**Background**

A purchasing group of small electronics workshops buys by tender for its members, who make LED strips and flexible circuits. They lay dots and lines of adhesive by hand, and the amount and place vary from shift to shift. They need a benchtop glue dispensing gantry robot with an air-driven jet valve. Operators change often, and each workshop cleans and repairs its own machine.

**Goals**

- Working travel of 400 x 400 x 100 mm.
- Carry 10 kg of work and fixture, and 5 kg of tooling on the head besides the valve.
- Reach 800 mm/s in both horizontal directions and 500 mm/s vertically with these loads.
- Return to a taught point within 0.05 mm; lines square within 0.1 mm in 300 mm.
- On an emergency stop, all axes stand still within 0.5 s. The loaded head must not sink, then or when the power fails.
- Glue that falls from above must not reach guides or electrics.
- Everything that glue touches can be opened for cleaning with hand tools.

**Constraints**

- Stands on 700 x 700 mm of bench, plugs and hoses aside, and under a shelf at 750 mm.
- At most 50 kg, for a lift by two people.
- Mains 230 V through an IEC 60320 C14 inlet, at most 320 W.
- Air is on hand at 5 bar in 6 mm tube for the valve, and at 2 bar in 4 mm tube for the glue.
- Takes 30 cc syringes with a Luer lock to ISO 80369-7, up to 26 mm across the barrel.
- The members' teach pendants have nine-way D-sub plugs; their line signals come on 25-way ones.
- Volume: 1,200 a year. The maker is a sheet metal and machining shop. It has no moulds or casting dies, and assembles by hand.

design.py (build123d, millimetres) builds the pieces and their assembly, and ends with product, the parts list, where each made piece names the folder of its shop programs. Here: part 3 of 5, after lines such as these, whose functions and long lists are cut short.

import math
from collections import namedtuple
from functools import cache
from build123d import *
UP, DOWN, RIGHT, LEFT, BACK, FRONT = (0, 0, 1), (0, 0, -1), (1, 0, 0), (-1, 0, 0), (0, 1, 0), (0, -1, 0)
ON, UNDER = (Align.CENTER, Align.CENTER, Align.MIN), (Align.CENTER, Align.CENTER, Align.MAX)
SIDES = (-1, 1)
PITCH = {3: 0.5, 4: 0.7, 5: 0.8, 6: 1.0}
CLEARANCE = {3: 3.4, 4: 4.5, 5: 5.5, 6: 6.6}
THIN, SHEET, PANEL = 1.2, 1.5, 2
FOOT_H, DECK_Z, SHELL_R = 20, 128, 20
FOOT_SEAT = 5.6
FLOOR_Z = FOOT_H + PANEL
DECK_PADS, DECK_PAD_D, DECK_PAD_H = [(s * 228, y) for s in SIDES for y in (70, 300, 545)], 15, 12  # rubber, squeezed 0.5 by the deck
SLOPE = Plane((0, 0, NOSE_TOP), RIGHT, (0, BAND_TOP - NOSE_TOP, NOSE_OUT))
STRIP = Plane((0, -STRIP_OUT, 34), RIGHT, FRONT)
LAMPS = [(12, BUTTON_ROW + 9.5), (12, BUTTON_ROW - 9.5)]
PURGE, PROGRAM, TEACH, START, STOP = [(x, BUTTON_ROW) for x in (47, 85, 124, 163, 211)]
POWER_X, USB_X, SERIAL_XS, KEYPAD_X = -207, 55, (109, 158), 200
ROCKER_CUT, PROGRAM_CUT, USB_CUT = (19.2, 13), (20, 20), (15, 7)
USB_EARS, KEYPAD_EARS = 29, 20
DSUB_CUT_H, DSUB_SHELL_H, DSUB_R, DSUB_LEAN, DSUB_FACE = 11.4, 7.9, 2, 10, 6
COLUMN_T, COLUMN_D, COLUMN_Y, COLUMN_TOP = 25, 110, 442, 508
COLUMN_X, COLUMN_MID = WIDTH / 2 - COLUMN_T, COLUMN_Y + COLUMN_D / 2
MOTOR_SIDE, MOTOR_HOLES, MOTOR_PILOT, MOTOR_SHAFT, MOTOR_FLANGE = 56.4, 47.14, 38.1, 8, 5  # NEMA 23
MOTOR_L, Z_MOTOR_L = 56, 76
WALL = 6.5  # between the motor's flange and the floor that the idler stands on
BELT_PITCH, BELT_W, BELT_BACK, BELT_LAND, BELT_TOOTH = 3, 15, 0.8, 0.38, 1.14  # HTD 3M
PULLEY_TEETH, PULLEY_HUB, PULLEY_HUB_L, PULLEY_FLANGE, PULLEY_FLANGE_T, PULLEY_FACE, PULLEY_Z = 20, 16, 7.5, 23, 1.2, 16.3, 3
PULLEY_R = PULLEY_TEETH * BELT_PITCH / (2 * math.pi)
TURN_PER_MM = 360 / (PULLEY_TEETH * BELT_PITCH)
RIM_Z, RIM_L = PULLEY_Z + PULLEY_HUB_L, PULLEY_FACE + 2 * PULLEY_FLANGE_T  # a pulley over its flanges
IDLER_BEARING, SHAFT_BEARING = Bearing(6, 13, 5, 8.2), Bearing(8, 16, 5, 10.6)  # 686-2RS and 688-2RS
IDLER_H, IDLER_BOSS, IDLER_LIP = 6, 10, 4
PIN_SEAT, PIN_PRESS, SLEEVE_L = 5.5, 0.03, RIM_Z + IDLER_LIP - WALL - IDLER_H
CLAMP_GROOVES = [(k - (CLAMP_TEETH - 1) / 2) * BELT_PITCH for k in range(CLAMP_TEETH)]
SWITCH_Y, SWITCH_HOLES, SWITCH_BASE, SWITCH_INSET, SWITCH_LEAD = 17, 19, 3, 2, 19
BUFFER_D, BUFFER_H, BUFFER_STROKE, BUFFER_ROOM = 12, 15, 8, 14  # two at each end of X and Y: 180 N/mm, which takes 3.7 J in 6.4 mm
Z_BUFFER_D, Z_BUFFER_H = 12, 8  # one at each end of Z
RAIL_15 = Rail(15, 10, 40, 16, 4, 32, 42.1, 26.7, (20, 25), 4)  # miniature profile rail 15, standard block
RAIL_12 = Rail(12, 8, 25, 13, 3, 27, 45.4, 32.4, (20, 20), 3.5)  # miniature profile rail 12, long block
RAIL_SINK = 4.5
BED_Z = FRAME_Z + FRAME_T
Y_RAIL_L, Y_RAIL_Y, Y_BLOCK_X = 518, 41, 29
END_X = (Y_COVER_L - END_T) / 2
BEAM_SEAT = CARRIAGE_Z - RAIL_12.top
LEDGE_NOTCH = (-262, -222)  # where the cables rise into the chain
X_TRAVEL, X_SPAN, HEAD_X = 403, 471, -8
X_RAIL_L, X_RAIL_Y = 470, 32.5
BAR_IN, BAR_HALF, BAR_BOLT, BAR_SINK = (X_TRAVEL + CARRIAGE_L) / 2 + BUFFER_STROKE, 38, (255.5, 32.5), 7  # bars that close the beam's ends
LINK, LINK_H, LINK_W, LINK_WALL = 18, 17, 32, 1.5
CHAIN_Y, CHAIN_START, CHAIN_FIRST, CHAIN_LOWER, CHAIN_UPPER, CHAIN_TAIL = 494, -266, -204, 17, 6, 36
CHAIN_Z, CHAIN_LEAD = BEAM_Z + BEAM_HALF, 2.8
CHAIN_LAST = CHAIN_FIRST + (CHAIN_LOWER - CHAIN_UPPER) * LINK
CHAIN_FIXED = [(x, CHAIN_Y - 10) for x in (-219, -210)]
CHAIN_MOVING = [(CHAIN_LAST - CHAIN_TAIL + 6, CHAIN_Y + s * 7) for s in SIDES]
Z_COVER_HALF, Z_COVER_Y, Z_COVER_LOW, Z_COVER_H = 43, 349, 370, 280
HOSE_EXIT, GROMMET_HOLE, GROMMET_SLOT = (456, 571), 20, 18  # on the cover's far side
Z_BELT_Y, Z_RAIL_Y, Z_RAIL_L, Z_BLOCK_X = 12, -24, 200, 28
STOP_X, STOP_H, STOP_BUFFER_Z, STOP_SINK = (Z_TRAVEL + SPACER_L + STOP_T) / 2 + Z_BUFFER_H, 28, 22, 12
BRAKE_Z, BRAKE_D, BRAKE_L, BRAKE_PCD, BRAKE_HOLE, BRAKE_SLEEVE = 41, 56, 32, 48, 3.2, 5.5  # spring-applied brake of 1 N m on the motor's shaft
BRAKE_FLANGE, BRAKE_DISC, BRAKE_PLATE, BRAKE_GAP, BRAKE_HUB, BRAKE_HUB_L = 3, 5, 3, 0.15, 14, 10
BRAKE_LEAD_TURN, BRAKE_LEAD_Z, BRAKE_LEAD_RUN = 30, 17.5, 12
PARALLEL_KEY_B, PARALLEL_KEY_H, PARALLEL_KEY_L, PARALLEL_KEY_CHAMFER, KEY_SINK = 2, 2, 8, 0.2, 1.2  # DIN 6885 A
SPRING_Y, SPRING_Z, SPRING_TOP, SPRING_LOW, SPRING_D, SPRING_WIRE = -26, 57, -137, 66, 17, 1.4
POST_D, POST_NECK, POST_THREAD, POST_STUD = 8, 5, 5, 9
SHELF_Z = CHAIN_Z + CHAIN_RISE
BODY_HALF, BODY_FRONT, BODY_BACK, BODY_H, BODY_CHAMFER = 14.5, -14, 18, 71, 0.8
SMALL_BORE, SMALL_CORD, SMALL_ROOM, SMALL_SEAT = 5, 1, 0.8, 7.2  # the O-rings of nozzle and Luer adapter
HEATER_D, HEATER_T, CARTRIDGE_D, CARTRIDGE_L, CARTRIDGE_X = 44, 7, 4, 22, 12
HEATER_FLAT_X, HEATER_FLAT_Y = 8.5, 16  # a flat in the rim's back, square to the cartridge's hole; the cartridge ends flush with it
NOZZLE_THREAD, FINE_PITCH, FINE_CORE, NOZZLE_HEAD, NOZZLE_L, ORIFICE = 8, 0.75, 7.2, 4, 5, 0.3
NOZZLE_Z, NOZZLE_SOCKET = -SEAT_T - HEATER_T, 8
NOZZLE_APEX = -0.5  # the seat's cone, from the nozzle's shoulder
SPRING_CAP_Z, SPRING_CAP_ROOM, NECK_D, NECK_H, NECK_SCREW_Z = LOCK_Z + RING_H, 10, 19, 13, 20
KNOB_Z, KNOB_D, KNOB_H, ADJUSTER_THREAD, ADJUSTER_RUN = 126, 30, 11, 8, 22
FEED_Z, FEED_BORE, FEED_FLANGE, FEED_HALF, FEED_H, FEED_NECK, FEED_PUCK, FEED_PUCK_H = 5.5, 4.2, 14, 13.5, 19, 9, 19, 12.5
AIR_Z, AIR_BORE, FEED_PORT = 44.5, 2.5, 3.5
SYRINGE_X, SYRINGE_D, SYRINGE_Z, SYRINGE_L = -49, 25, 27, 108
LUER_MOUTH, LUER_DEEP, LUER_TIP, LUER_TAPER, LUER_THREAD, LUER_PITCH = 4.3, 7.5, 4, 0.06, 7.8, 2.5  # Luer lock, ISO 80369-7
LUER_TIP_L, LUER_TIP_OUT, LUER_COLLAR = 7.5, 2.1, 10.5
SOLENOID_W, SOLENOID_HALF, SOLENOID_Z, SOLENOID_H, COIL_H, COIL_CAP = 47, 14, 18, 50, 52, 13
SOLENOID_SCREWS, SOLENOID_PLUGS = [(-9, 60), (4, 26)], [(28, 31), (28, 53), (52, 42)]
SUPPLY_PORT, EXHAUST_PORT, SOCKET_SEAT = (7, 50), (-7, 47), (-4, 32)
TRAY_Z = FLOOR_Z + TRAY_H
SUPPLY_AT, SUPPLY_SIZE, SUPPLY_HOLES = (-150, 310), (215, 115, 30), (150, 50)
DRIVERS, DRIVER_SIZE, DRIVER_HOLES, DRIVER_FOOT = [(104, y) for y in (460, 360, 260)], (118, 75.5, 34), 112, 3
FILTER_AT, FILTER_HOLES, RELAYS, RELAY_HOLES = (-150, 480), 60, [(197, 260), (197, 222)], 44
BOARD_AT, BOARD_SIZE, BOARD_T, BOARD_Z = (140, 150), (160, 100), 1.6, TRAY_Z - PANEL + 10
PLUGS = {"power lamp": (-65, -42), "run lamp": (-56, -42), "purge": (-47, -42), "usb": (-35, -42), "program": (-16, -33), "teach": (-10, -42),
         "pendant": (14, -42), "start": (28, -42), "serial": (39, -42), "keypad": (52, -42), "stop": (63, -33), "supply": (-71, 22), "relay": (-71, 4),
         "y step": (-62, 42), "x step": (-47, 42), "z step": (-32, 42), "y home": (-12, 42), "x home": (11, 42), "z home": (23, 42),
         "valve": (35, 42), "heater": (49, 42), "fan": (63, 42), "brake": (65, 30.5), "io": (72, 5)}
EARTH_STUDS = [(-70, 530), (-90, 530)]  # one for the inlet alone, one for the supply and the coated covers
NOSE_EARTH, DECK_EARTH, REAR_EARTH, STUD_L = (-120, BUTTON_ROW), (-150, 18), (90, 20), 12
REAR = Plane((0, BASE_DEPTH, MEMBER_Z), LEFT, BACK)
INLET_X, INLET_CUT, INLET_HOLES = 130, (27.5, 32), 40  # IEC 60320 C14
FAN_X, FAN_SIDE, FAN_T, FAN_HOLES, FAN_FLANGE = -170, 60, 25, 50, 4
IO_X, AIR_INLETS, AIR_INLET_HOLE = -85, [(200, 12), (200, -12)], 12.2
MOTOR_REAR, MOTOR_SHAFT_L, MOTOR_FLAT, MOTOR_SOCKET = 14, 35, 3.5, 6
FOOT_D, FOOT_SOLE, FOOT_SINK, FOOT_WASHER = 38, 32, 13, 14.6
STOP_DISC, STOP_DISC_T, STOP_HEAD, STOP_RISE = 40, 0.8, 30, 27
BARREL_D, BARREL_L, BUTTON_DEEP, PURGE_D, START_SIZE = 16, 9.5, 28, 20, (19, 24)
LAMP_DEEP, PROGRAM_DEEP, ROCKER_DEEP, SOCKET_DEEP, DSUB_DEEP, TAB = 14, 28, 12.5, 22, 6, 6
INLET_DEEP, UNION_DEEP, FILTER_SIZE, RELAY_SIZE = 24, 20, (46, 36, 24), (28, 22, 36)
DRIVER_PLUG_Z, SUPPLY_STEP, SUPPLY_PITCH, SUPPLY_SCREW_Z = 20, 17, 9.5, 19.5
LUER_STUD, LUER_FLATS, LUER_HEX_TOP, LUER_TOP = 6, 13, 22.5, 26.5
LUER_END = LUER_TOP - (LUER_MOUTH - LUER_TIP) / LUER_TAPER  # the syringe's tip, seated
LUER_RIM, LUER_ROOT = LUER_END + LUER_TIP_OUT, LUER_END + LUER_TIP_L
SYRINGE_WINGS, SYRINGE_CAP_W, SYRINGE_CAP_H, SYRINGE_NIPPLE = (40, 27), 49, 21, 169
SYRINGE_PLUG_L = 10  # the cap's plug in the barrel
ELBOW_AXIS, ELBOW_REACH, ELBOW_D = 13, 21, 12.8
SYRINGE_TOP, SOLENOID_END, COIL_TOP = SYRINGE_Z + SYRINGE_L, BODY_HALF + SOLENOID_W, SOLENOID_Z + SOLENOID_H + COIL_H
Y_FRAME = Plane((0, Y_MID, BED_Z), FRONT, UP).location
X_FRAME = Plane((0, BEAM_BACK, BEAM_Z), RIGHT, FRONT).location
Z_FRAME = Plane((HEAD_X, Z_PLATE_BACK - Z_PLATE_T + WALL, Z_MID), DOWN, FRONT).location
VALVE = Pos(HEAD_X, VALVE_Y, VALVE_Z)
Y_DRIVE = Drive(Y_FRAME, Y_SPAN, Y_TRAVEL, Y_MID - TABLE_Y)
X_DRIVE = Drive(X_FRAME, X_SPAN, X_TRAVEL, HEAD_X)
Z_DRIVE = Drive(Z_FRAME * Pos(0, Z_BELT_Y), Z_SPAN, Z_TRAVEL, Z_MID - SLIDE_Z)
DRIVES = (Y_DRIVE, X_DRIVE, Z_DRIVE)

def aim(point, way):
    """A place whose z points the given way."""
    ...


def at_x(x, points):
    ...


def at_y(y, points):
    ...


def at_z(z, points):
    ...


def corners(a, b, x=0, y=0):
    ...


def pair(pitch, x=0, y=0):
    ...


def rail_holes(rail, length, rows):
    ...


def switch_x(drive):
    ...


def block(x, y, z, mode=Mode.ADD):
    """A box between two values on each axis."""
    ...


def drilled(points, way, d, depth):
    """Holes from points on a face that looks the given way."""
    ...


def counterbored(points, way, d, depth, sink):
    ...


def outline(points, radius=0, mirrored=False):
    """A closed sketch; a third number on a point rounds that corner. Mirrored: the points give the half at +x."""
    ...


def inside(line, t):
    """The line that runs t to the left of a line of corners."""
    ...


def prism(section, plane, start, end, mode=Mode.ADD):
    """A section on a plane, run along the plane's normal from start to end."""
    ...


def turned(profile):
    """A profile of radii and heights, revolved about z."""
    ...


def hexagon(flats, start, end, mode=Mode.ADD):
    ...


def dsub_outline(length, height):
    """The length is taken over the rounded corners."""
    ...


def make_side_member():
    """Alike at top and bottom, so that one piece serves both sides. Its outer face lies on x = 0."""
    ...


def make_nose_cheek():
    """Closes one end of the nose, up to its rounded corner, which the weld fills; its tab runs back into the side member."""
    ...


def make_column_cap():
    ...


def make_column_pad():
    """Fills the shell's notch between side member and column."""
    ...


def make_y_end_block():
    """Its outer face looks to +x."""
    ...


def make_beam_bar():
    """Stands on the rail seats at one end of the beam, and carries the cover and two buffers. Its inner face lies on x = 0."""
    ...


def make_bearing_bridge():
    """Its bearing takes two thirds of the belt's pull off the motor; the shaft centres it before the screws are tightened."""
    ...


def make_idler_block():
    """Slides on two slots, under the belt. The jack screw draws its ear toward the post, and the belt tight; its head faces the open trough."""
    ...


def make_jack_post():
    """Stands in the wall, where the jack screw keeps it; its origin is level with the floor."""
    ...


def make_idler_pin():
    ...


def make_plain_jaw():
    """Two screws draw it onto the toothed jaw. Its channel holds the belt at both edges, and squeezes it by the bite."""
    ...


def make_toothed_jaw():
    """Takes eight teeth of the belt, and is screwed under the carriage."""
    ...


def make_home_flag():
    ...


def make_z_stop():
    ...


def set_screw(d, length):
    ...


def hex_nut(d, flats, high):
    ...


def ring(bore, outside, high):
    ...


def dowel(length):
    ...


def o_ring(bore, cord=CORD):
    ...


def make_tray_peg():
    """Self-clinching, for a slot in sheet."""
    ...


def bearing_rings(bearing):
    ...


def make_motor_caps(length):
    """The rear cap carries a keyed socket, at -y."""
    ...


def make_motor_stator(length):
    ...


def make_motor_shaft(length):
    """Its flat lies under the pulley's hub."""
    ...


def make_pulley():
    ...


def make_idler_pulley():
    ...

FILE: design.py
def make_brake_rotor():
    bore, disc, low = MOTOR_SHAFT / 2, (BRAKE_PCD - BRAKE_SLEEVE) / 2 - 1, BRAKE_FLANGE
    with BuildPart() as rotor:
        turned([(bore, low), (disc, low), (disc, low + BRAKE_DISC), (BRAKE_HUB / 2, low + BRAKE_DISC), (BRAKE_HUB / 2, low + BRAKE_HUB_L), (bore, low + BRAKE_HUB_L)])
        block((-PARALLEL_KEY_B / 2, PARALLEL_KEY_B / 2), (0, bore + 1), (low, low + BRAKE_HUB_L), Mode.SUBTRACT)
    return rotor.part


def belt_phase(drive):
    """How far along the belt a tooth lies in the toothed jaw."""
    return drive.pose + drive.span / 2 + CLAMP_GROOVES[0]


def on_belt(span, s, h):
    """The point that lies s along the loop from the pulley's -y side, and h outside the pitch line."""
    half, r = span + math.pi * PULLEY_R, PULLEY_R + h
    side, s = (1 if s % (2 * half) < half else -1), s % half
    turn = max(s - span, 0) / PULLEY_R
    return side * (min(s, span) - span / 2 + r * math.sin(turn)), -side * r * math.cos(turn)


def make_belt(drive):
    start, tip = belt_phase(drive), -BELT_LAND - BELT_TOOTH
    tooth = ((-0.95, -BELT_LAND), (-0.45, tip), (0.45, tip), (0.95, -BELT_LAND))
    with BuildPart() as belt:
        with BuildSketch(mode=Mode.PRIVATE) as back:
            SlotCenterToCenter(drive.span, 2 * (PULLEY_R + BELT_BACK))
        teeth = Wire.make_polygon([on_belt(drive.span, start + k * BELT_PITCH + u, h) for k in range(belt_teeth(drive)) for u, h in tooth])
        extrude(Pos(0, 0, -BELT_W / 2) * Face(back.face().outer_wire(), [teeth]), amount=BELT_W, dir=UP, clean=False)
    return belt.part


def belt_teeth(drive):
    return 2 * drive.span // BELT_PITCH + PULLEY_TEETH


def rail_section(rail, play=0):
    w, waist, h = rail.w / 2 + play, rail.w / 2 - 1.2 + play, rail.h
    return outline([(w, -play), (w, 0.45 * h), (waist, 0.58 * h), (waist, 0.68 * h), (w, 0.8 * h), (w, 0.95 * h + play), (w - 0.05 * h, h + play)], mirrored=True)


def make_rail(rail, length):
    with BuildPart() as bar:
        prism(rail_section(rail), Plane.YZ, -length / 2, length / 2)
        counterbored(at_z(rail.h, rail_holes(rail, length, (0,))), UP, 3, rail.h, RAIL_SINK)
    return bar.part


def make_rail_block(rail):
    with BuildPart() as carriage:
        block((-rail.steel_l / 2, rail.steel_l / 2), (-rail.block_w / 2, rail.block_w / 2), (rail.gap, rail.top))
        block((-rail.block_l / 2, rail.block_l / 2), (0.5 - rail.block_w / 2, rail.block_w / 2 - 0.5), (rail.gap, rail.top - 0.6))
        prism(rail_section(rail, 0.15), Plane.YZ, -rail.block_l, rail.block_l, Mode.SUBTRACT)
        drilled(at_z(rail.top, corners(*rail.holes)), UP, 3, rail.deep)
    return carriage.part


def make_home_switch():
    """A light gate; its lead leaves downward at +x."""
    with BuildPart() as switch:
        block((-13, SWITCH_LEAD + 4), (-6, 6), (0, SWITCH_BASE))
        block((-3.5, 3.5), (-6, 6), (0, 15))
        block((-3.5, 3.5), (-2.5, 2.5), (7, 15), Mode.SUBTRACT)
        drilled(at_z(SWITCH_BASE, pair(SWITCH_HOLES)), UP, CLEARANCE[3], SWITCH_BASE)
    return switch.part


def make_buffer(d, high):
    with BuildPart() as buffer:
        turned([(0, -6), (2, -6), (2, 0), (d / 2, 0), (d / 2, high, 1), (0, high)])
    return buffer.part


CHAIN_TURNS = [0] * CHAIN_LOWER + [45, 90, 135] + [180] * CHAIN_UPPER


def make_cable_chain():
    """Side plates and cross bars, with a bracket at each end; ties through its slots take the pull off the cables."""
    half, side = LINK_H / 2, LINK_W / 2
    pins = [(CHAIN_FIRST, CHAIN_Z + half)]
    for turn in CHAIN_TURNS:
        pins.append((pins[-1][0] + LINK * math.cos(math.radians(turn)), pins[-1][1] + LINK * math.sin(math.radians(turn))))
    links = [Pos((a[0] + b[0]) / 2, (a[1] + b[1]) / 2) * Rot(0, 0, turn) for a, b, turn in zip(pins, pins[1:], CHAIN_TURNS)]
    line = [pins[0], *pins[CHAIN_LOWER:CHAIN_LOWER + 4], pins[-1]]
    with BuildSketch() as plates:
        add(outline([(CHAIN_START, CHAIN_Z), (CHAIN_START, CHAIN_Z + 5), (CHAIN_START + 22, CHAIN_Z + LINK_H), *inside(line, half)[1:], *inside(line, -half)[:0:-1]]))
    with BuildSketch() as seams:
        with Locations(*links):
            with Locations((4 - LINK / 2, 0)):
                Rectangle(1, LINK_H)
            with Locations((LINK / 2 - 1, 0)):
                Circle(2.5)
    with BuildSketch() as bars:
        with Locations(*links):
            with GridLocations(0, LINK_H - LINK_WALL, 1, 2):
                Rectangle(10, LINK_WALL)
    with BuildPart() as chain:
        for s in SIDES:
            prism(plates.sketch, Plane.XZ, s * (side - LINK_WALL) - CHAIN_Y, s * side - CHAIN_Y)
            prism(seams.sketch, Plane.XZ, s * (side - 0.6) - CHAIN_Y, s * side - CHAIN_Y, Mode.SUBTRACT)
        prism(bars.sketch, Plane.XZ, LINK_WALL - side - CHAIN_Y, side - LINK_WALL - CHAIN_Y)
        block((LEDGE_NOTCH[1] - 7, CHAIN_FIRST), (CHAIN_Y - side, CHAIN_Y + side), (CHAIN_Z, CHAIN_Z + LINK_WALL))
        block((CHAIN_LAST - CHAIN_TAIL, CHAIN_LAST + 4), (CHAIN_Y - side, CHAIN_Y + side), (SHELF_Z, SHELF_Z + LINK_WALL))
        drilled(at_z(CHAIN_Z + LINK_WALL, CHAIN_FIXED) + at_z(SHELF_Z + LINK_WALL, CHAIN_MOVING), UP, CLEARANCE[3], LINK_WALL)
        with Locations(*[(LEDGE_NOTCH[1] - 3, CHAIN_Y + y, CHAIN_Z) for y in (7, 13)], *[(CHAIN_LAST - 6, CHAIN_Y + s * 12, SHELF_Z) for s in SIDES]):
            Box(3.5, 2, LINK_WALL, align=ON, mode=Mode.SUBTRACT)
    return chain.part


def make_grommet():
    with BuildPart() as grommet:
        turned([(7.5, 2, 0.4), (12.5, 2, 0.8), (12.5, 0), (GROMMET_HOLE / 2, 0), (GROMMET_HOLE / 2, -SHEET), (12.5, -SHEET), (12.5, -SHEET - 2, 0.8), (7.5, -SHEET - 2, 0.4)])
    return grommet.part


def make_cable_tie():
    with BuildPart() as tie:
        turned([(6.5, -1.25), (7.5, -1.25), (7.5, 1.25), (6.5, 1.25)])
        block((7, 10.5), (-2.5, 2.5), (-2.3, 2.3))
    return tie.part


# Bought parts of the base. Panel parts have their origin on the panel's outer face

def make_foot():
    with BuildPart() as foot:
        turned([(3.2, 0), (FOOT_D / 2, 0), (FOOT_SOLE / 2, -FOOT_H, 1.9), (FOOT_SINK / 2, -FOOT_H), (FOOT_SINK / 2, -FOOT_SEAT), (FOOT_WASHER / 2, -FOOT_SEAT), (FOOT_WASHER / 2, 1 - FOOT_SEAT), (3.2, 1 - FOOT_SEAT)])
    return foot.part


def make_foot_washer():
    with BuildPart() as washer:
        turned([(3.2, -FOOT_SEAT), (FOOT_WASHER / 2, -FOOT_SEAT), (FOOT_WASHER / 2, 1 - FOOT_SEAT), (3.2, 1 - FOOT_SEAT)])
    return washer.part


def tabs(points, z):
    for x, y in points:
        block((x - 0.4, x + 0.4), (y - 1.4, y + 1.4), (z - TAB, z))


BUTTON_TABS, STOP_TABS = pair(7), pair(7, 0, 3) + pair(7, 0, -3)


def button_barrel(terminals=BUTTON_TABS):
    turned([(0, 0), (BARREL_D / 2, 0), (BARREL_D / 2, -BARREL_L), (7, -BARREL_L), (7, -BUTTON_DEEP), (0, -BUTTON_DEEP)])
    tabs(terminals, -BUTTON_DEEP)


def make_purge_body():
    with BuildPart() as body:
        turned([(0, 0), (PURGE_D / 2, 0), (PURGE_D / 2, 6, 0.6), (PURGE_D / 2 - 1.3, 6), (PURGE_D / 2 - 1.3, 2), (0, 2)])
        button_barrel()
    return body.part


def make_purge_cap():
    with BuildPart() as cap:
        turned([(0, 2), (PURGE_D / 2 - 1.4, 2), (PURGE_D / 2 - 1.4, 8.5, 1), (0, 8.5)])
    return cap.part


def make_start_body():
    with BuildPart() as body:
        Box(*START_SIZE, 6, align=ON)
        fillet(body.edges().filter_by(Axis.Z), 1)
        with Locations((0, 0, 2)):
            Box(START_SIZE[0] - 2.6, START_SIZE[1] - 2.6, 4, align=ON, mode=Mode.SUBTRACT)
        button_barrel()
    return body.part


def make_start_cap():
    with BuildPart() as cap:
        with Locations((0, 0, 2)):
            Box(START_SIZE[0] - 2.8, START_SIZE[1] - 2.8, 6.5, align=ON)
        fillet(cap.edges().group_by(Axis.Z)[-1], 0.8)
    return cap.part


def make_stop_body():
    with BuildPart() as body:
        turned([(0, 0), (10, 0), (10, 5, 1.2), (6.7, 5), (6.7, 1), (0, 1)])
        button_barrel(STOP_TABS)
    return body.part


def make_stop_head():
    low = STOP_RISE - 14
    with BuildPart() as head:
        turned([(0, 4), (6.6, 4), (6.6, low), (STOP_HEAD / 2, low, 1.5), (STOP_HEAD / 2, STOP_RISE, 6), (0, STOP_RISE)])
    return head.part


def make_button_nut():
    with BuildPart() as nut:
        turned([(BARREL_D / 2, 0), (10, 0), (10, 4), (BARREL_D / 2, 4)])
        with PolarLocations(10, 12):
            Cylinder(1, 4, align=ON, mode=Mode.SUBTRACT)
    return nut.part


def make_lamp():
    with BuildPart() as lamp:
        turned([(0, -LAMP_DEEP), (3, -LAMP_DEEP), (3, 0), (4, 0), (3.6, 1.5), (1.8, 1.5), (1.8, 3, 1.2), (0, 3)])
    return lamp.part


def snap_wedges(cut, width):
    """They spring out behind the panel, at both ends of the cut-out."""
    for s in SIDES:
        prism(outline([(s * (cut / 2 - 0.3), -SHEET), (s * (cut / 2 + 0.5), -SHEET), (s * (cut / 2 - 0.3), -8)]), Plane.XZ, -width / 2, width / 2)


def make_program_switch():
    """Two digits, each with a key above and below its window."""
    with BuildPart() as switch:
        Box(PROGRAM_CUT[0] + 3, PROGRAM_CUT[1] + 3, 2.5, align=ON)
        Box(PROGRAM_CUT[0] - 0.3, PROGRAM_CUT[1] - 0.3, PROGRAM_DEEP, align=UNDER)
        snap_wedges(PROGRAM_CUT[0], 6)
        with Locations((0, 0, 2.5)):
            with GridLocations(8, 14, 2, 2):
                Box(5, 3.5, 2, align=ON)
            with GridLocations(8, 0, 2, 1):
                Box(4.5, 6, 1, align=UNDER, mode=Mode.SUBTRACT)
    return switch.part


def make_rocker_housing():
    long, wide = ROCKER_CUT
    with BuildPart() as housing:
        Box(21, 15, 2, align=ON)
        fillet(housing.edges().filter_by(Axis.Z), 1)
        Box(long - 0.3, wide - 0.3, ROCKER_DEEP, align=UNDER)
        snap_wedges(long, 5.5)
        block((-7.6, 7.6), (-5.1, 5.1), (-2, 2), Mode.SUBTRACT)
        tabs([(x, 0) for x in (-7, 0, 7)], -ROCKER_DEEP)
    return housing.part


def make_rocker():
    with BuildPart() as rocker:
        prism(outline([(-7.5, -2), (7.5, -2), (7.5, 5), (0, 2.4), (-7.5, 2.4)]), Plane.XZ, -5, 5)
    return rocker.part


def socket_ears(pitch):
    """The flange behind the panel, with two M3 inserts."""
    prism(outline([(pitch / 2 + 4.5, s * 5.5) for s in SIDES], 5, mirrored=True), Plane.XY, -SHEET - 5, -SHEET)
    drilled(at_z(-SHEET, pair(pitch)), UP, 3, 5)


def make_usb_socket():
    with BuildPart() as socket:
        block((-8.5, 8.5), (-5, 5), (-SOCKET_DEEP, -SHEET))
        block((-7.1, 7.1), (-3.2, 3.2), (-SHEET, 0.5))
        socket_ears(USB_EARS)
        block((-6.25, 6.25), (-2.55, 2.55), (-8.5, 0.5), Mode.SUBTRACT)  # USB type A
        block((-5.5, 5.5), (0.2, 2), (-8.5, 0))
    return socket.part


def make_keypad_socket():
    with BuildPart() as socket:
        turned([(0, -SOCKET_DEEP), (6, -SOCKET_DEEP), (6, -SHEET), (5, -SHEET), (5, 4), (4.3, 4), (4.3, 0), (3.7, 0), (3.7, 3.5), (0, 3.5)])
        socket_ears(KEYPAD_EARS)
        with PolarLocations(2.4, 6):
            Cylinder(0.5, 8, mode=Mode.SUBTRACT)
    return socket.part


def make_dsub_shell(size):
    """Its origin is on the panel's inner face."""
    with BuildPart() as shell:
        Box(size.pitch + 6, 12.5, 1, align=UNDER)
        with Locations(*pair(size.pitch)):
            Cylinder(2.8, 5, align=UNDER)
        drilled(at_z(0, pair(size.pitch)), UP, 3, 5)
        prism(dsub_outline(size.shell, DSUB_SHELL_H), Plane.XY, -DSUB_DEEP, DSUB_FACE)
        add(dsub_core(size), mode=Mode.SUBTRACT)
    return shell.part


def dsub_core(size):
    """The insert's outside, with the rib that the shell's flange shuts in."""
    with BuildPart() as core:
        prism(dsub_outline(size.shell - 1, DSUB_SHELL_H - 1), Plane.XY, -DSUB_DEEP, DSUB_FACE + 0.2)
        prism(dsub_outline(size.shell + 1, DSUB_SHELL_H + 1), Plane.XY, -0.7, -0.3)
    return core.part


def make_dsub_insert(size, ways):
    with BuildPart() as insert:
        add(dsub_core(size))
        for count, y in ((ways // 2 + 1, 1.42), (ways // 2, -1.42)):
            drilled([((k - (count - 1) / 2) * 2.77, y, DSUB_FACE + 0.2) for k in range(count)], UP, 1.2, 4)
    return insert.part


def make_jack_screw():
    """On the rear panel it ends level with the socket's face."""
    with BuildPart() as screw:
        hexagon(4.8, 0, DSUB_FACE - PANEL)
        Cylinder(1.5, 6, align=UNDER)
        drilled([(0, 0, DSUB_FACE - PANEL)], UP, 2.5, 3.5)
    return screw.part


def make_mains_inlet():
    with BuildPart() as inlet:
        prism(outline([(15.5, -18, 2), (26, 0, 5), (15.5, 18, 2)], mirrored=True), Plane.XY, 0, 3)
        prism(outline([(INLET_CUT[0] / 2 - 0.2, s * (INLET_CUT[1] / 2 - 0.2)) for s in SIDES], 2.3, mirrored=True), Plane.XY, -INLET_DEEP, 0)
        prism(outline([(12.3, -3.3), (12.3, 8.3), (7.3, 13.3)], mirrored=True), Plane.XY, -13.5, 3, Mode.SUBTRACT)
        with Locations((-7, 3, -13.5), (7, 3, -13.5), (0, 7, -13.5)):
            Box(2, 4, 15, align=ON)
        tabs([(-7, 3), (7, 3), (0, 7)], -INLET_DEEP)
        block((-12, 12), (-14, -6.5), (2.5, 3), Mode.SUBTRACT)  # the fuse's drawer
        with Locations(*at_z(3, pair(INLET_HOLES))):
            CounterSinkHole(CLEARANCE[3] / 2, 3.36, counter_sink_angle=90)
    return inlet.part


def make_fan_frame():
    with BuildPart() as frame:
        with BuildSketch(Plane.XY, Plane.XY.offset(FAN_T - FAN_FLANGE)):
            RectangleRounded(FAN_SIDE, FAN_SIDE, 4)
        extrude(amount=FAN_FLANGE)
        Cylinder(FAN_SIDE / 2 - 0.2, FAN_T, align=ON)
        Hole(FAN_SIDE / 2 - 1.5)
        Cylinder(15.5, 3, align=ON)
        with PolarLocations(22, 3, -90):
            Box(14.5, 3.8, 3, align=ON)
        drilled(at_z(FAN_T, corners(FAN_HOLES, FAN_HOLES)), UP, 4.3, FAN_T)
    return frame.part

def make_fan_rotor():
    with BuildPart() as rotor:
        turned([(0, 3), (15.5, 3), (15.5, FAN_T - 0.5, 1.2), (0, FAN_T - 0.5)])
        with Locations((0, 0, 14)):
            with PolarLocations(19, 7):
                Box(14, 22, 1, rotation=(50, 0, 0))
    return rotor.part


def make_air_union(tube):
    with BuildPart() as union:
        hexagon(14, 0, 4)
        turned([(0, -UNION_DEEP), (6, -UNION_DEEP), (6, 4), (5, 4), (5, 9), (0, 9)])
        Hole(tube / 2)
    return union.part


def supply_terminal(k):
    """Live, neutral, earth, three minus, three plus."""
    return (SUPPLY_SIZE[0] - SUPPLY_STEP) / 2, 3 + (k + 0.5) * SUPPLY_PITCH - SUPPLY_SIZE[1] / 2, SUPPLY_SCREW_Z


def make_power_supply():
    long, wide, high = SUPPLY_SIZE
    with BuildPart() as supply:
        Box(long, wide, 1.5, align=ON)
        block((-long / 2, long / 2 - SUPPLY_STEP), (-wide / 2, wide / 2), (0, high))
        block((long / 2 - SUPPLY_STEP, long / 2 - 2), (3 - wide / 2, 3 + 9 * SUPPLY_PITCH - wide / 2), (0, 7))
        add(make_supply_terminals(), mode=Mode.SUBTRACT)
        with Locations((26, 0, high)):
            with GridLocations(8, 0, 14, 1):
                Box(3, 88, 2, mode=Mode.SUBTRACT)
        drilled([(38 - long / 2, 0, high)], UP, 60, 1)
        drilled(at_z(0, corners(*SUPPLY_HOLES)), DOWN, 4, 4)
    return supply.part


def make_supply_terminals():
    """A barrier strip with nine screws; its foot is shut in by the case."""
    x, y, z = supply_terminal(4)
    with BuildPart() as strip:
        block((x - SUPPLY_STEP / 2, x + SUPPLY_STEP / 2 - 2), (y - 4.5 * SUPPLY_PITCH, y + 4.5 * SUPPLY_PITCH), (7, z - 2.5))
        with Locations(*[supply_terminal(k) for k in range(9)]):
            Cylinder(3.3, 2.5, align=UNDER)
        for half, low, high in ((2, 5, 7), (4, 3, 5)):
            block((x - half, x + half), (y - 4 * SUPPLY_PITCH, y + 4 * SUPPLY_PITCH), (low, high))
    return strip.part


def make_stepper_driver():
    long, wide, high = DRIVER_SIZE
    with BuildPart() as driver:
        Box(long, wide, DRIVER_FOOT, align=ON)
        block((10 - long / 2, long / 2 - 10), (12 - wide / 2, wide / 2), (0, high))
        with Locations((0, 6, high)):
            with GridLocations(0, 7, 1, 8):
                Box(long - 30, 3, 8, mode=Mode.SUBTRACT)
        drilled(at_z(DRIVER_FOOT, pair(DRIVER_HOLES)), UP, CLEARANCE[4], DRIVER_FOOT)
    return driver.part


DRIVER_PLUGS = {"step": -30, "motor": 10, "supply": 38}


def make_driver_plugs():
    with BuildPart() as plugs:
        for x, width in zip(DRIVER_PLUGS.values(), (30, 22, 14)):
            block((x - width / 2, x + width / 2), (-DRIVER_SIZE[1] / 2, 12 - DRIVER_SIZE[1] / 2), (DRIVER_FOOT, DRIVER_PLUG_Z))
    return plugs.part


def flanged_case(size, holes):
    """A case on a foot with two holes, and four tabs on its top."""
    with BuildPart() as case:
        Box(*size, align=ON)
        fillet(case.edges().filter_by(Axis.Z), 2)
        with BuildSketch():
            SlotOverall(holes + 10, 14)
        extrude(amount=DRIVER_FOOT)
        drilled(at_z(DRIVER_FOOT, pair(holes)), UP, CLEARANCE[4], DRIVER_FOOT)
        tabs(corners(size[0] - 12, 5), size[2] + TAB)
    return case.part


# Bought parts of the valve, in its frame

def make_nozzle():
    """Screwed up to its shoulder, its nose squeezes the O-ring in the seat."""
    bore, thread, nose = SMALL_BORE / 2, NOZZLE_THREAD / 2, NOZZLE_SOCKET - SMALL_ROOM
    with BuildPart() as nozzle:
        turned([(ORIFICE / 2, -NOZZLE_HEAD), (5.5, -NOZZLE_HEAD), (6, 0.5 - NOZZLE_HEAD), (6, 0), (thread, 0), (thread, NOZZLE_L), (3.5, NOZZLE_L), (3.5, nose),
                (bore, nose), (bore, NOZZLE_APEX + bore), (ORIFICE / 2, NOZZLE_APEX + ORIFICE / 2)])
        with GridLocations(0, 12, 1, 2):
            Box(12, 2, NOZZLE_HEAD, align=UNDER, mode=Mode.SUBTRACT)
    return nozzle.part


def make_luer_adapter():
    """Female Luer lock, ISO 80369-7."""
    mouth, floor = LUER_MOUTH / 2, LUER_TOP - LUER_DEEP
    with BuildPart() as adapter:
        hexagon(LUER_FLATS, FEED_PUCK_H, LUER_HEX_TOP)
        drilled([(0, 0, LUER_HEX_TOP)], UP, 5, LUER_HEX_TOP - FEED_PUCK_H)
        turned([(1.25, FEED_PUCK_H - LUER_STUD), (2.5, FEED_PUCK_H - LUER_STUD), (2.5, FEED_PUCK_H), (LUER_THREAD / 2, FEED_PUCK_H), (LUER_THREAD / 2, LUER_TOP),
                (mouth, LUER_TOP), (mouth - LUER_TAPER * LUER_DEEP / 2, floor), (1.25, floor - 1)])
    return adapter.part


def make_syringe():
    """Its collar screws onto the adapter and draws the taper home."""
    r, tip, rim, root = SYRINGE_D / 2, LUER_END, LUER_RIM, LUER_ROOT
    with BuildPart() as syringe:
        with BuildSketch(Plane.XY.offset(SYRINGE_TOP)):
            SlotOverall(*SYRINGE_WINGS)
            Circle(r - 1.2, mode=Mode.SUBTRACT)
        extrude(amount=-2)
        turned([(1, tip), (LUER_TIP / 2, tip), ((LUER_TIP + LUER_TAPER * LUER_TIP_L) / 2, root), (LUER_THREAD / 2, root), (LUER_THREAD / 2, rim), (LUER_COLLAR / 2, rim), (LUER_COLLAR / 2, root),
                (r, SYRINGE_Z + 9, 4), (r, SYRINGE_TOP), (r - 1.2, SYRINGE_TOP), (r - 1.2, SYRINGE_Z + 9.5, 3), (LUER_COLLAR / 2 - 0.5, root + 1.2), (1, root + 1.2)])
    return syringe.part


def make_syringe_cap():
    """A quarter turn hooks it under the syringe's wings. The air goes down its middle into the barrel."""
    half, wing, top = SYRINGE_CAP_W / 2, SYRINGE_WINGS[0] / 2 + 0.3, SYRINGE_TOP
    with BuildPart() as cap:
        prism(outline([(wing, top), (wing, top - 2), (16, top - 2), (16, top - 4.5), (half, top - 4.5, 2), (half, top + 6, 3), (8, top + 10)], mirrored=True), Plane.XZ, -9, 9)
        turned([(0, top - SYRINGE_PLUG_L), (SYRINGE_D / 2 - 1.2, top - SYRINGE_PLUG_L), (SYRINGE_D / 2 - 1.2, top), (13, top), (13, top + 5, 3), (5.5, top + 12, 3),
                (4.5, top + SYRINGE_CAP_H), (0, top + SYRINGE_CAP_H)])
        drilled([(0, 0, top + SYRINGE_CAP_H)], UP, AIR_BORE, SYRINGE_CAP_H + SYRINGE_PLUG_L)
    return cap.part


def make_cap_fitting():
    low = SYRINGE_TOP + SYRINGE_CAP_H
    with BuildPart() as fitting:
        turned([(1.25, low), (4.5, low), (4.5, low + 8), (3, low + 9), (3, SYRINGE_NIPPLE), (1.25, SYRINGE_NIPPLE)])
    return fitting.part


def solenoid_core(mode):
    """The square core that carries the coil; its head holds the cap."""
    with Locations((BODY_HALF + SOLENOID_W / 2, 0, COIL_TOP + 3)):
        Box(10, 10, COIL_H + 3, align=UNDER, mode=mode)
        Box(14, 14, 3, align=ON, mode=mode)


def make_solenoid_body():
    """Its outlet lies on the valve body's air port."""
    with BuildPart() as body:
        block((BODY_HALF, SOLENOID_END), (-SOLENOID_HALF, SOLENOID_HALF), (SOLENOID_Z, SOLENOID_Z + SOLENOID_H))
        fillet(body.edges().filter_by(Axis.X), 1)
        solenoid_core(Mode.ADD)
        counterbored(at_x(SOLENOID_END, SOLENOID_SCREWS), RIGHT, 3, SOLENOID_W, 7)
        drilled(at_x(SOLENOID_END, (SUPPLY_PORT, EXHAUST_PORT, SOCKET_SEAT)), RIGHT, 5, 6)
        drilled(at_y(-SOLENOID_HALF, SOLENOID_PLUGS), FRONT, 3, 1.5)  # plugged cross bores
        drilled([(SOLENOID_END, *SUPPLY_PORT)], RIGHT, AIR_BORE, SOLENOID_W / 2)
        drilled([(BODY_HALF, 0, AIR_Z)], LEFT, AIR_BORE, SOLENOID_W / 2)
        block((BODY_HALF + SOLENOID_W / 2 - 2, BODY_HALF + SOLENOID_W / 2 + 2), (-2, SUPPLY_PORT[0] + 2), (AIR_Z - 2, SUPPLY_PORT[1] + 2), Mode.SUBTRACT)
    return body.part


def coil_block(low, top):
    with BuildPart() as case:
        block((BODY_HALF + 2.5, SOLENOID_END - 4.5), (1 - SOLENOID_HALF, SOLENOID_HALF - 1), (low, top))
        fillet(case.edges().filter_by(Axis.Z), 1.5)
        solenoid_core(Mode.SUBTRACT)
    return case.part


def make_air_elbow():
    r = ELBOW_D / 2
    with BuildPart() as elbow:
        hexagon(8, 0, 4)
        turned([(0, -4), (2.5, -4), (2.5, 4), (r, 4), (r, ELBOW_AXIS), (0, ELBOW_AXIS)])
        with Locations(aim((0, 0, ELBOW_AXIS), RIGHT)):
            Sphere(r - 0.1)
            Cylinder(r - 0.2, ELBOW_REACH - 2.5, align=ON)
            Cylinder(5, ELBOW_REACH, align=ON)
        drilled([(ELBOW_REACH, 0, ELBOW_AXIS)], RIGHT, 6.2, 17)
        drilled([(ELBOW_REACH, 0, ELBOW_AXIS)], RIGHT, AIR_BORE, ELBOW_REACH + 2)
        drilled([(0, 0, -4)], DOWN, AIR_BORE - 0.1, ELBOW_AXIS + 4)
    return elbow.part


def make_heater_socket():
    with BuildPart() as socket:
        turned([(0, -4), (2.5, -4), (2.5, 0), (5, 0), (5, 5), (6.5, 5), (6.5, 25, 2), (0, 25)])
    return socket.part


def make_throttle():
    with BuildPart() as throttle:
        hexagon(10, 0, 6)
        turned([(0, -4), (2.5, -4), (2.5, 6), (5, 6), (5, 12), (4, 12), (4, 14), (6, 14), (6, 22), (3, 22), (3, 24), (0, 24)])
    return throttle.part


def make_throttle_knob():
    with BuildPart() as knob:
        turned([(0, 24), (6, 24), (6, 34, 1.5), (0, 34)])
    return knob.part


def make_cartridge_heater():
    with BuildPart() as cartridge:
        Cylinder(CARTRIDGE_D / 2, CARTRIDGE_L, align=UNDER)
    return cartridge.part


# Places of the copies

def places(frame, points, way=UP):
    return [frame * aim(p, way) for p in points]


def in_drives(points, way=UP):
    """The same places in all three drives; points(drive) gives them in the drive's frame."""
    return [at for drive in DRIVES for at in places(drive.frame, points(drive), way)]


def on_panel(panel, points, z=0):
    return [panel.location * Pos(x, y, z) for x, y in points]


def both_sides(x, points):
    return [aim((s * x, y, z), (s, 0, 0)) for s in SIDES for y, z in points]


BASE = Location()
MOTORS = [d.frame * Pos(-d.span / 2, 0) * Rot(0, 0, turn) for d, turn in zip(DRIVES, (90, 90, 0))]
BRIDGES, IDLERS = [[d.frame * Pos(s * d.span / 2, 0) for d in DRIVES] for s in SIDES]
ROTORS, IDLER_WHEELS = [[at * Rot(0, 0, TURN_PER_MM * belt_phase(d)) for at, d in zip(seats, DRIVES)] for seats in (BRIDGES, IDLERS)]
BRAKE_AT = BRIDGES[2] * Pos(0, 0, BRAKE_Z)
CARRIAGES = [d.frame * Pos(d.pose, 0) for d in DRIVES]
BEARINGS = [at * Pos(0, 0, RIM_Z + IDLER_LIP + k * IDLER_BEARING.w) for at in IDLERS for k in range(2)]
Y_ENDS = [Y_FRAME * Rot(0, 0, turn) * Pos(END_X, 0, DECK_Z - BED_Z) for turn in (0, 180)]
BARS = [X_FRAME * Rot(0, 0, turn) * Pos(BAR_IN, 0, BEAM_SEAT) for turn in (0, 180)]
Z_STOPS = [Z_FRAME * Pos(0, Z_RAIL_Y) * Rot(0, 0, turn) * Pos(-STOP_X, 0, WALL) for turn in (0, 180)]
COLUMN_CAPS = [Pos(0, COLUMN_MID, COLUMN_TOP - PANEL) * Rot(0, 0, turn) * Pos(COLUMN_X, 0) for turn in (180, 0)]
TEACH_AT, POWER_AT = SLOPE.location * Pos(*TEACH) * Rot(0, 0, 90), STRIP.location * Pos(POWER_X, 0)
FAN_AT, INLET_AT = REAR.location * Pos(FAN_X, 0, -PANEL) * Rot(180, 0, 0), REAR.location * Pos(INLET_X, 0)
SUPPLY_PLACE, FILTER_PLACE, RELAY_PLACES = Pos(*SUPPLY_AT, FLOOR_Z) * Rot(0, 0, 90), Pos(*FILTER_AT, FLOOR_Z), [Pos(*at, TRAY_Z) for at in RELAYS]
ELBOW_AT = VALVE * Plane((SOLENOID_END, *SUPPLY_PORT), UP, RIGHT).location
SYRINGE_AT = VALVE * Pos(SYRINGE_X, 0)
EARTH_PLACES = [Pos(x, y, FOOT_H) for x, y in EARTH_STUDS]
WELD_STUDS = [at * Rot(180, 0, 0) for at in (SLOPE.location * Pos(*NOSE_EARTH, -SHEET), Pos(*DECK_EARTH, DECK_Z - SHEET), REAR.location * Pos(*REAR_EARTH, -PANEL))]
WASHER_PLACES = [at * Pos(0, 0, PANEL) for at in EARTH_PLACES] + [at * Pos(0, 0, 1) for at in WELD_STUDS]
KNOB_SCREW_AT = VALVE * aim((0, -ADJUSTER_THREAD / 2, SPRING_CAP_Z + NECK_SCREW_Z), FRONT)
SPRING_AT = Z_FRAME * aim((SPRING_TOP + POST_NECK / 2, SPRING_Y, SPRING_Z), RIGHT)
Z_COVER_AT = Pos(HEAD_X, Z_COVER_Y, Z_COVER_LOW)
GROMMET_AT = (HEAD_X + Z_COVER_HALF, *HOSE_EXIT)
ARCH_X, ARCH_Z = 62, 636  # behind the Z cover, hoses and leads rise in an arch, which leaves 90 mm of slack at the foot of the stroke
BUNDLE = [(45, 406, ARCH_Z), (64, 365, 484), (73, 353, 430), (68, 336, 372)]  # they hang along these, from the arch to the valve
TIES = [Vector(a) + (Vector(b) - a) * share for a, b, share in zip(BUNDLE, BUNDLE[1:], (0.7, 0.5, 0.5))]


def world(at, point=(0, 0, 0)):
    return (at * Pos(*point)).position


def facing(at, way=UP):
    return world(at, way) - world(at)


# Cables

def cable(d, finish, *route):
    """Straight runs from corner to corner, with round bends. A body's name in the route holds for the corners after it; after the word "free" the bends sweep wide."""
    body, free, stations = "frame", False, []
    for item in route:
        if not isinstance(item, str):
            stations.append((body, Vector(item), free))
        elif item == "free":
            free = True
        else:
            body = item
    legs = [b[1] - a[1] for a, b in zip(stations, stations[1:])]
    through = [(*stations[0][:2], legs[0])]
    for (body, corner, free), before, after in zip(stations[1:], legs, legs[1:]):
        run = max(3.1 * d * math.tan(math.radians(before.get_angle(after)) / 2), 0.48 * min(before.length, after.length) * free)
        through += [(body, corner - before.normalized() * run, before), (body, corner + after.normalized() * run, after)]
    through.append((*stations[-1][:2], legs[-1]))
    return {"d": d, "finish": finish, "through": [[body, [round(v, 2) for v in p], [round(v, 3) for v in way.normalized()]] for body, p, way in through]}


def leaving(at, point, way=UP, run=16):
    """A terminal, and the corner after the straight run that leaves it."""
    return [world(at, point), world(at, point) + facing(at, way) * run]


def plug(name, run=40, aside=0):
    return leaving(Pos(*BOARD_AT, BOARD_Z) * Pos(aside, 0), (*PLUGS[name], BOARD_T), UP, run)


def driver_plug(k, name, offset=0, run=30):
    return leaving(Pos(*DRIVERS[k], TRAY_Z), (DRIVER_PLUGS[name] + offset, 6 - DRIVER_SIZE[1] / 2, DRIVER_PLUG_Z), UP, run)


def supply_screw(k, run=30):
    return leaving(SUPPLY_PLACE, supply_terminal(k), UP, run)


def case_tab(at, size, k):
    return leaving(at, (*corners(size[0] - 12, 5)[k], size[2] + TAB), UP, 22)


def motor_socket(k, length, offset=0):
    return leaving(MOTORS[k], (0, -MOTOR_SIDE / 2 - MOTOR_SOCKET, MOTOR_REAR / 2 - length + offset), FRONT, 15)


def switch_lead(drive, run):
    return leaving(drive.frame, (switch_x(drive) + SWITCH_LEAD, SWITCH_Y, WALL), DOWN, run)


def behind(panel, at, depth, run=16):
    return leaving(panel.location, (*at, -depth), DOWN, run)


COLUMN_LAYERS = [(-278.5, 68, 460), (-283.5, 61, 462.5), (-287.3, 55, 464.5)]  # x in the left column, heights of the bends at its foot and head


def up_column(layer, y, start_x, top):
    """From the base up the left column, and out of its upper window at 45 degrees to the given height."""
    x, low, high = COLUMN_LAYERS[layer]
    return [(start_x, y, low), (x, y, low), (x, y, high), (x + top - high, y, top)]


def through_chain(layer, y, start_x, lane):
    low, high, loop = CHAIN_Z + LINK_H / 2, SHELF_Z + LINK_H / 2, CHAIN_FIRST + CHAIN_LOWER * LINK + 14
    level = low + (-3.7, 1.6, 5.3)[layer]
    return [*up_column(layer, y, start_x, level), (-190, lane, level), (-150, lane, low), (loop, lane, low), "head", (loop, lane, high)]


def out_to_valve(lane, turn_x, a, b, stations):
    """From the chain's end out through the grommet, over the arch and down along the bundle; a and b give its place in the bundle."""
    y, z = HOSE_EXIT[0] - b, HOSE_EXIT[1] - a
    return [(turn_x, lane, SHELF_Z + LINK_H / 2), (turn_x, y, z), (ARCH_X + a, y, z), "free", (ARCH_X + a, y, ARCH_Z - b), Vector(BUNDLE[0]) + (a, b, -b),
            "slide", *[Vector(p) + (a, b, 0) for p in (TIES[0], *BUNDLE[1:stations])]]


def harness():
    brown, blue, earth, red, black, grey = [f"{colour} plastic" for colour in ("brown", "blue", "#7fb51e", "red", "black", "grey")]
    inlet = [leaving(INLET_AT, (x, y, -INLET_DEEP - TAB), DOWN) for x, y in ((-7, 3), (7, 3), (0, 7))]
    rocker = [leaving(POWER_AT, (x, 0, -ROCKER_DEEP - TAB), DOWN, 40) for x in (-7, 0, 7)]
    mains_filter = [case_tab(FILTER_PLACE, FILTER_SIZE, k) for k in range(4)]
    relay, second_relay = [[case_tab(at, RELAY_SIZE, k) for k in range(4)] for at in RELAY_PLACES]
    inlet_stud, stud = [leaving(at, (0, 0, STUD_L), UP, 38) for at in EARTH_PLACES]
    nose, deck, rear = [leaving(at, (0, 0, STUD_L), UP, run) for at, run in zip(WELD_STUDS, (20, 28, 16))]
    socket = VALVE * aim((SOLENOID_END + 15, *SOCKET_SEAT), UP)
    brake = leaving(BRAKE_AT * Rot(0, 0, BRAKE_LEAD_TURN), (BRAKE_D / 2, 0, BRAKE_LEAD_Z), RIGHT, BRAKE_LEAD_RUN)
    airs = [behind(REAR, at, UNION_DEEP)[0] for at in AIR_INLETS]
    singles = [(brown, inlet[0], mains_filter[2]), (blue, inlet[1], mains_filter[3]), (brown, mains_filter[0] + [(-214, 120, 74)], rocker[0]),
               (brown, rocker[1] + [(-195, 120, 80)], supply_screw(0)), (blue, mains_filter[1], supply_screw(1)), (blue, rocker[2] + [(-180, 120, 80)], supply_screw(1)),
               (earth, inlet[2], inlet_stud), *[(earth, stud, end) for end in (supply_screw(2), nose + [(-108, 120, 84)], deck + [(-116, 120, 86)], rear)],
               (red, supply_screw(7, 50), plug("supply", 52)), (black, supply_screw(5, 46), plug("supply", 48))]
    feeds = [(red, supply_screw(6, 40), second_relay[2]), (red, second_relay[3], relay[2]), *[(red, relay[3], driver_plug(k, "supply", 3, 44)) for k in range(3)],
             *[(black, supply_screw(3 + k % 2), driver_plug(k, "supply", -3)) for k in range(3)]]
    leads = [*[(f"{axis} step", driver_plug(k, "step", 0, 36)) for k, axis in enumerate("yxz")], ("y home", switch_lead(Y_DRIVE, 35)),
             ("usb", behind(STRIP, (USB_X, 0), SOCKET_DEEP)), ("keypad", behind(STRIP, (KEYPAD_X, 0), SOCKET_DEEP)),
             *[(name, behind(STRIP, (x, 0), SHEET + DSUB_DEEP, 30)) for name, x in zip(("pendant", "serial"), SERIAL_XS)]]
    cores = [*[(name, [behind(SLOPE, at, LAMP_DEEP) for at in pair(2.5, *lamp)]) for name, lamp in zip(("power lamp", "run lamp"), LAMPS)],
             *[(name, [behind(SLOPE, (button[0] + x, button[1] + y), deep) for x, y in terminals]) for name, button, terminals, deep in (
                 ("purge", PURGE, BUTTON_TABS, BUTTON_DEEP + TAB), ("start", START, BUTTON_TABS, BUTTON_DEEP + TAB), ("stop", STOP, STOP_TABS, BUTTON_DEEP + TAB - STOP_DISC_T),
                 ("program", PROGRAM, BUTTON_TABS, PROGRAM_DEEP))],
             ("relay", [*relay[:2], relay[3], *second_relay[:2]]),
             ("teach", [leaving(TEACH_AT, (x, 0, -ROCKER_DEEP - TAB), DOWN) for x in (0, 7)]), ("fan", [leaving(FAN_AT, (FAN_SIDE / 2, 2 * s, 2), RIGHT) for s in SIDES])]
    return [
        *[cable(d, finish, *a, *b[::-1]) for d, wires in ((2.5, singles), (3, feeds)) for finish, a, b in wires],
        *[cable(3, grey, *plug(name), *end[::-1]) for name, end in leads],
        *[cable(1.6, (red, black)[k % 2], *plug(name, aside=2.5 * k - 1.25 * (len(ends) - 1)), *end[::-1]) for name, ends in cores for k, end in enumerate(ends)],
        cable(6, grey, *plug("io"), (216, 522, 82), *behind(REAR, (IO_X, 0), PANEL + DSUB_DEEP, 36)[::-1]),
        cable(4.5, black, *driver_plug(0, "motor"), *motor_socket(0, MOTOR_L)[::-1]),
        cable(4.5, black, *driver_plug(1, "motor"), (-70, 420, 70), *up_column(0, 514, -70, 476), (-186, 547, 476), *motor_socket(1, MOTOR_L)[::-1]),
        cable(2.5, grey, *plug("x home"), (-76, 420, 66), *up_column(1, 514, -76, 484), (-200, 514, 484), *switch_lead(X_DRIVE, 22)[::-1]),
        # The chain bends at a radius of 21.7: 7.7 diameters of the thickest lead, as each phase of the Z motor has a pair of its own. The polyurethane hose is rated for 15
        *[cable(CHAIN_LEAD, black, *driver_plug(2, "motor", 4 * s), (-82 + 1.5 * s, 420, 66), *through_chain(1, 505.3 + 1.5 * s, -82 + 1.5 * s, 505.5 + 1.5 * s), (-45, 505.5 + 1.5 * s, SHELF_Z + LINK_H / 2),
                *motor_socket(2, Z_MOTOR_L, -1.5 * s)[::-1]) for s in SIDES],
        cable(2.5, black, *plug("brake"), (-58, 420, 66), *through_chain(2, 500, -58, 481.8), (-18, 481.8, SHELF_Z + LINK_H / 2), (-18, 462, brake[1].Z), (brake[1].X, 446, brake[1].Z), *brake[::-1]),
        cable(2.5, grey, *plug("z home"), (-64, 420, 66), *through_chain(2, 503, -64, 484.6), (-24, 484.6, 554), (-24, 466, 554), (2, 466, 554), *switch_lead(Z_DRIVE, 28)[::-1]),
        cable(CHAIN_LEAD, black, *plug("valve"), (-88, 420, 72), *through_chain(0, 500, -88, 490.5), *out_to_valve(490.5, -28, -3.8, -3.4, 2), (62, 345, 430), (58, 343, 401),
              *leaving(VALVE, (SOLENOID_END - 9, 0, COIL_TOP + COIL_CAP), UP, 10)[::-1]),
        cable(CHAIN_LEAD, black, *plug("heater"), (-94, 420, 66), *through_chain(2, 506, -94, 487.5), *out_to_valve(487.5, -26, -1.2, -4.1, 3), (63, 337, 372), (68, 340, 310), *leaving(socket, (0, 6.5, 0), BACK, 21)[::-1]),
        # Each red sleeve holds one core of the heater and one of its thermistor
        *[cable(2.4, red, "slide", "free", *leaving(socket, (1.2 * s - 6, 0, -6.5), DOWN, 10), world(VALVE, (CARTRIDGE_X + 14, 34, 1.2 * s - 7)),
                *leaving(VALVE, (CARTRIDGE_X, HEATER_FLAT_Y, NOZZLE_Z + HEATER_T / 2 + 1.2 * s), BACK, 16.5)[::-1]) for s in SIDES],
        cable(6, "#1f6fe0 plastic", airs[0], *through_chain(0, 505, airs[0].X, 499.3), *out_to_valve(499.3, -44, 3.4, 0, 4), *leaving(ELBOW_AT, (ELBOW_REACH, 0, ELBOW_AXIS), RIGHT, 20)[::-1]),
        cable(4, "#e4e4de plastic", airs[1], *through_chain(1, 500.3, airs[1].X, 494.1), *out_to_valve(494.1, -32, -3.2, 2.3, 2), (25, 333, 467), (-38, 318, 471),
              *leaving(SYRINGE_AT, (0, 0, SYRINGE_NIPPLE), UP, 20)[::-1]),
    ]


# Words of the product's description

def each(name, count=1, of=0):
    """Copies of a piece; of: which run of so many."""
    return [f"{name}-{of * count + k + 1}" for k in range(count)]


def one(*names):
    return [f"{name}-1" for name in names]


def put(copies, way, travel, **more):
    return {"put": copies, "from": [round(v, 4) for v in way], "travel": travel, **more}


def group(name, way, travel, *steps, **more):
    return [{"group": name, "steps": list(steps)}, put([f"@{name}"], way, travel, **more)]


def thread(d, start, end, male=False, pitch=None):
    return {"male": male, "d": d, "pitch": pitch or PITCH[d], "from": list(start), "to": list(end)}


def threads(d, points, way, depth):
    return [thread(d, p, Vector(p) - Vector(way) * depth) for p in points]


def made(material, finish, *names, **more):
    return {name: {"folder": name.lower().replace(" ", "_"), "material": material, "finish": finish, **more} for name in names}


def standard(size, *names, **more):
    return {name: {"bought": size, **more} for name in names}


def bought(unit, *parts):
    """Each part: its name, material, finish, grams, and its threads if it has any."""
    return {name: {"bought": unit, "material": material, "finish": finish, "grams": grams, **({"threads": more} if more else {})}
            for name, material, finish, grams, *more in parts}


AXES = "YXZ"


def motor(k):
    return [*each("Z motor caps"), *each("Z motor stator"), *each("Z motor shaft")] if k == 2 else [f"Motor {part}-{k + 1}" for part in ("caps", "stator", "shaft")]


def bridge(k):
    """The outer bearing of a motor's shaft: its bridge, the two rings and the screws."""
    rings = each("Shaft bearing inner", 1, k) + each("Shaft bearing outer", 1, k)
    return (one("Brake bridge"), rings, each("Brake bridge screw", 3)) if k == 2 else (each("Bearing bridge", 1, k), rings, each("Bridge screw", 4, k))


def drive_steps(k):
    """Motor, idler, home switch, belt, bridge and belt clamp of one axis."""
    up, along, across, name = facing(DRIVES[k].frame), facing(DRIVES[k].frame, RIGHT), facing(DRIVES[k].frame, BACK), AXES[k]
    housing, rings, screws = bridge(k)
    return [
        *group(f"{name} motor", -up, 70, {"put": motor(k)}, put(each("Pulley", 1, k), up, 60),
               *[put([screw], facing(ROTORS[k], way), 15) for screw, way in zip(each("Pulley screw", 2, k), (BACK, RIGHT))]),
        put(each("Motor screw", 4, k), -up, 90),
        put(each("Home switch", 1, k), up, 50),
        put(each("Switch screw", 2, k), up, 50),
        *group(f"{name} idler", up, 50, {"put": each("Idler pulley", 1, k)},
               *[put([inner, outer], up, 25) for inner, outer in zip(each("Idler bearing inner", 2, k), each("Idler bearing outer", 2, k))],
               put(each("Idler pin", 1, k), up, 30), put(each("Idler sleeve", 1, k), -up, 20), put(each("Idler block", 1, k), -up, 20),
               put(each("Jack screw", 1, k), -along, 25), put(each("Jack post", 1, k), along, 15)),
        put(each("Idler screw", 2, k), up, 50),
        {"put": one(f"{name} belt"), "in_place": "wound"},  # endless: looped over both pulleys before the idler is set down
        *group(f"{name} bridge", up, 60, {"put": housing}, put(rings, -up, 30)),
        put(screws, up, 60),  # now the belt is jacked to 70 N a run, on Z to 100; the motor's bearing takes 50 and 72 N
        put(each("Toothed jaw", 1, k), up, 50),
        {"put": each("Plain jaw", 1, k), "path": [list(across * -3), list(up * 50)]},
        put(each("Clamp screw", 2, k), -across, 14),
    ]


def rail_steps(name, rails, blocks, holes, drive):
    """The blocks are run aside for the screws under them."""
    up, along = facing(drive.frame), facing(drive.frame, RIGHT)
    screws, shift = each(f"{name} rail screw", len(holes)), math.copysign(110 if rails > 1 else 70, -drive.pose)
    covered = [screw for screw, (x, y) in zip(screws, holes) if any(abs(x - drive.pose - at) < 26 for at, _ in blocks)]
    return [put(each(f"{name} rail", rails) + each(f"{name} block", len(blocks)), up, 60), put([s for s in screws if s not in covered], up, 60),
            put(covered, up, 60, aside={copy: list(along * shift) for copy in each(f"{name} block", len(blocks))})]


def carriage_steps(k, name):
    """The belt clamp is shut already; the carriage is set over it, and screwed to its blocks and to the toothed jaw."""
    up = facing(DRIVES[k].frame)
    return [*group(name, up, 70, {"put": one(name)}, put(each("Home flag", 1, k), -up, 30), put(each("Flag screw", 2, k), -up, 30)),
            put(each(f"{AXES[k]} block screw", 16 if k == 0 else 8) + each("Jaw screw", 2, k), up, 60)]


def earth_steps(k):
    """Stud, washer and nut on one of the coated covers."""
    way = facing(WELD_STUDS[k])
    return [put(copy, way, 15) for copy in (each("Weld stud", 1, k), each("Earth washer", 1, 2 + k), each("Earth nut", 1, 2 + k))]


def riding(k):
    """What each carriage carries of its drive."""
    return each("Plain jaw", 1, k) + each("Toothed jaw", 1, k) + each("Clamp screw", 2, k) + each("Jaw screw", 2, k) + each("Home flag", 1, k) + each("Flag screw", 2, k)


if __name__ == "__main__":
    side_member, nose_cheek, column_pad, column_cap = make_side_member(), make_nose_cheek(), make_column_pad(), make_column_cap()
    y_end_block, beam_bar, z_stop, home_flag = make_y_end_block(), make_beam_bar(), make_z_stop(), make_home_flag()
    idler_block, idler_pin, idler_pulley, jack_post, bearing_bridge = make_idler_block(), make_idler_pin(), make_idler_pulley(), make_jack_post(), make_bearing_bridge()
    plain_jaw, toothed_jaw, tray_peg = make_plain_jaw(), make_toothed_jaw(), make_tray_peg()
    buffer, z_buffer, deck_pad = make_buffer(BUFFER_D, BUFFER_H), make_buffer(Z_BUFFER_D, Z_BUFFER_H), make_buffer(DECK_PAD_D, DECK_PAD_H)
    motor_caps, motor_stator, motor_shaft, pulley = make_motor_caps(MOTOR_L), make_motor_stator(MOTOR_L), make_motor_shaft(MOTOR_SHAFT_L), make_pulley()
    y_rail, x_rail, block_15, block_12 = make_rail(RAIL_15, Y_RAIL_L), make_rail(RAIL_12, X_RAIL_L), make_rail_block(RAIL_15), make_rail_block(RAIL_12)
    (idler_inner, idler_outer), (shaft_inner, shaft_outer), sleeve = bearing_rings(IDLER_BEARING), bearing_rings(SHAFT_BEARING), ring(IDLER_BEARING.bore + 0.1, 8, SLEEVE_L)
    home_switch, foot, foot_washer, cable_tie = make_home_switch(), make_foot(), make_foot_washer(), make_cable_tie()
    short_dowel, long_dowel, pulley_screw, seal_4, small_seal = dowel(12), dowel(20), set_screw(4, 4), o_ring(4), o_ring(SMALL_BORE, SMALL_CORD)
    lamp, lamp_nut, button_nut, rocker_housing, rocker = make_lamp(), hex_nut(6, 8, 2), make_button_nut(), make_rocker_housing(), make_rocker()
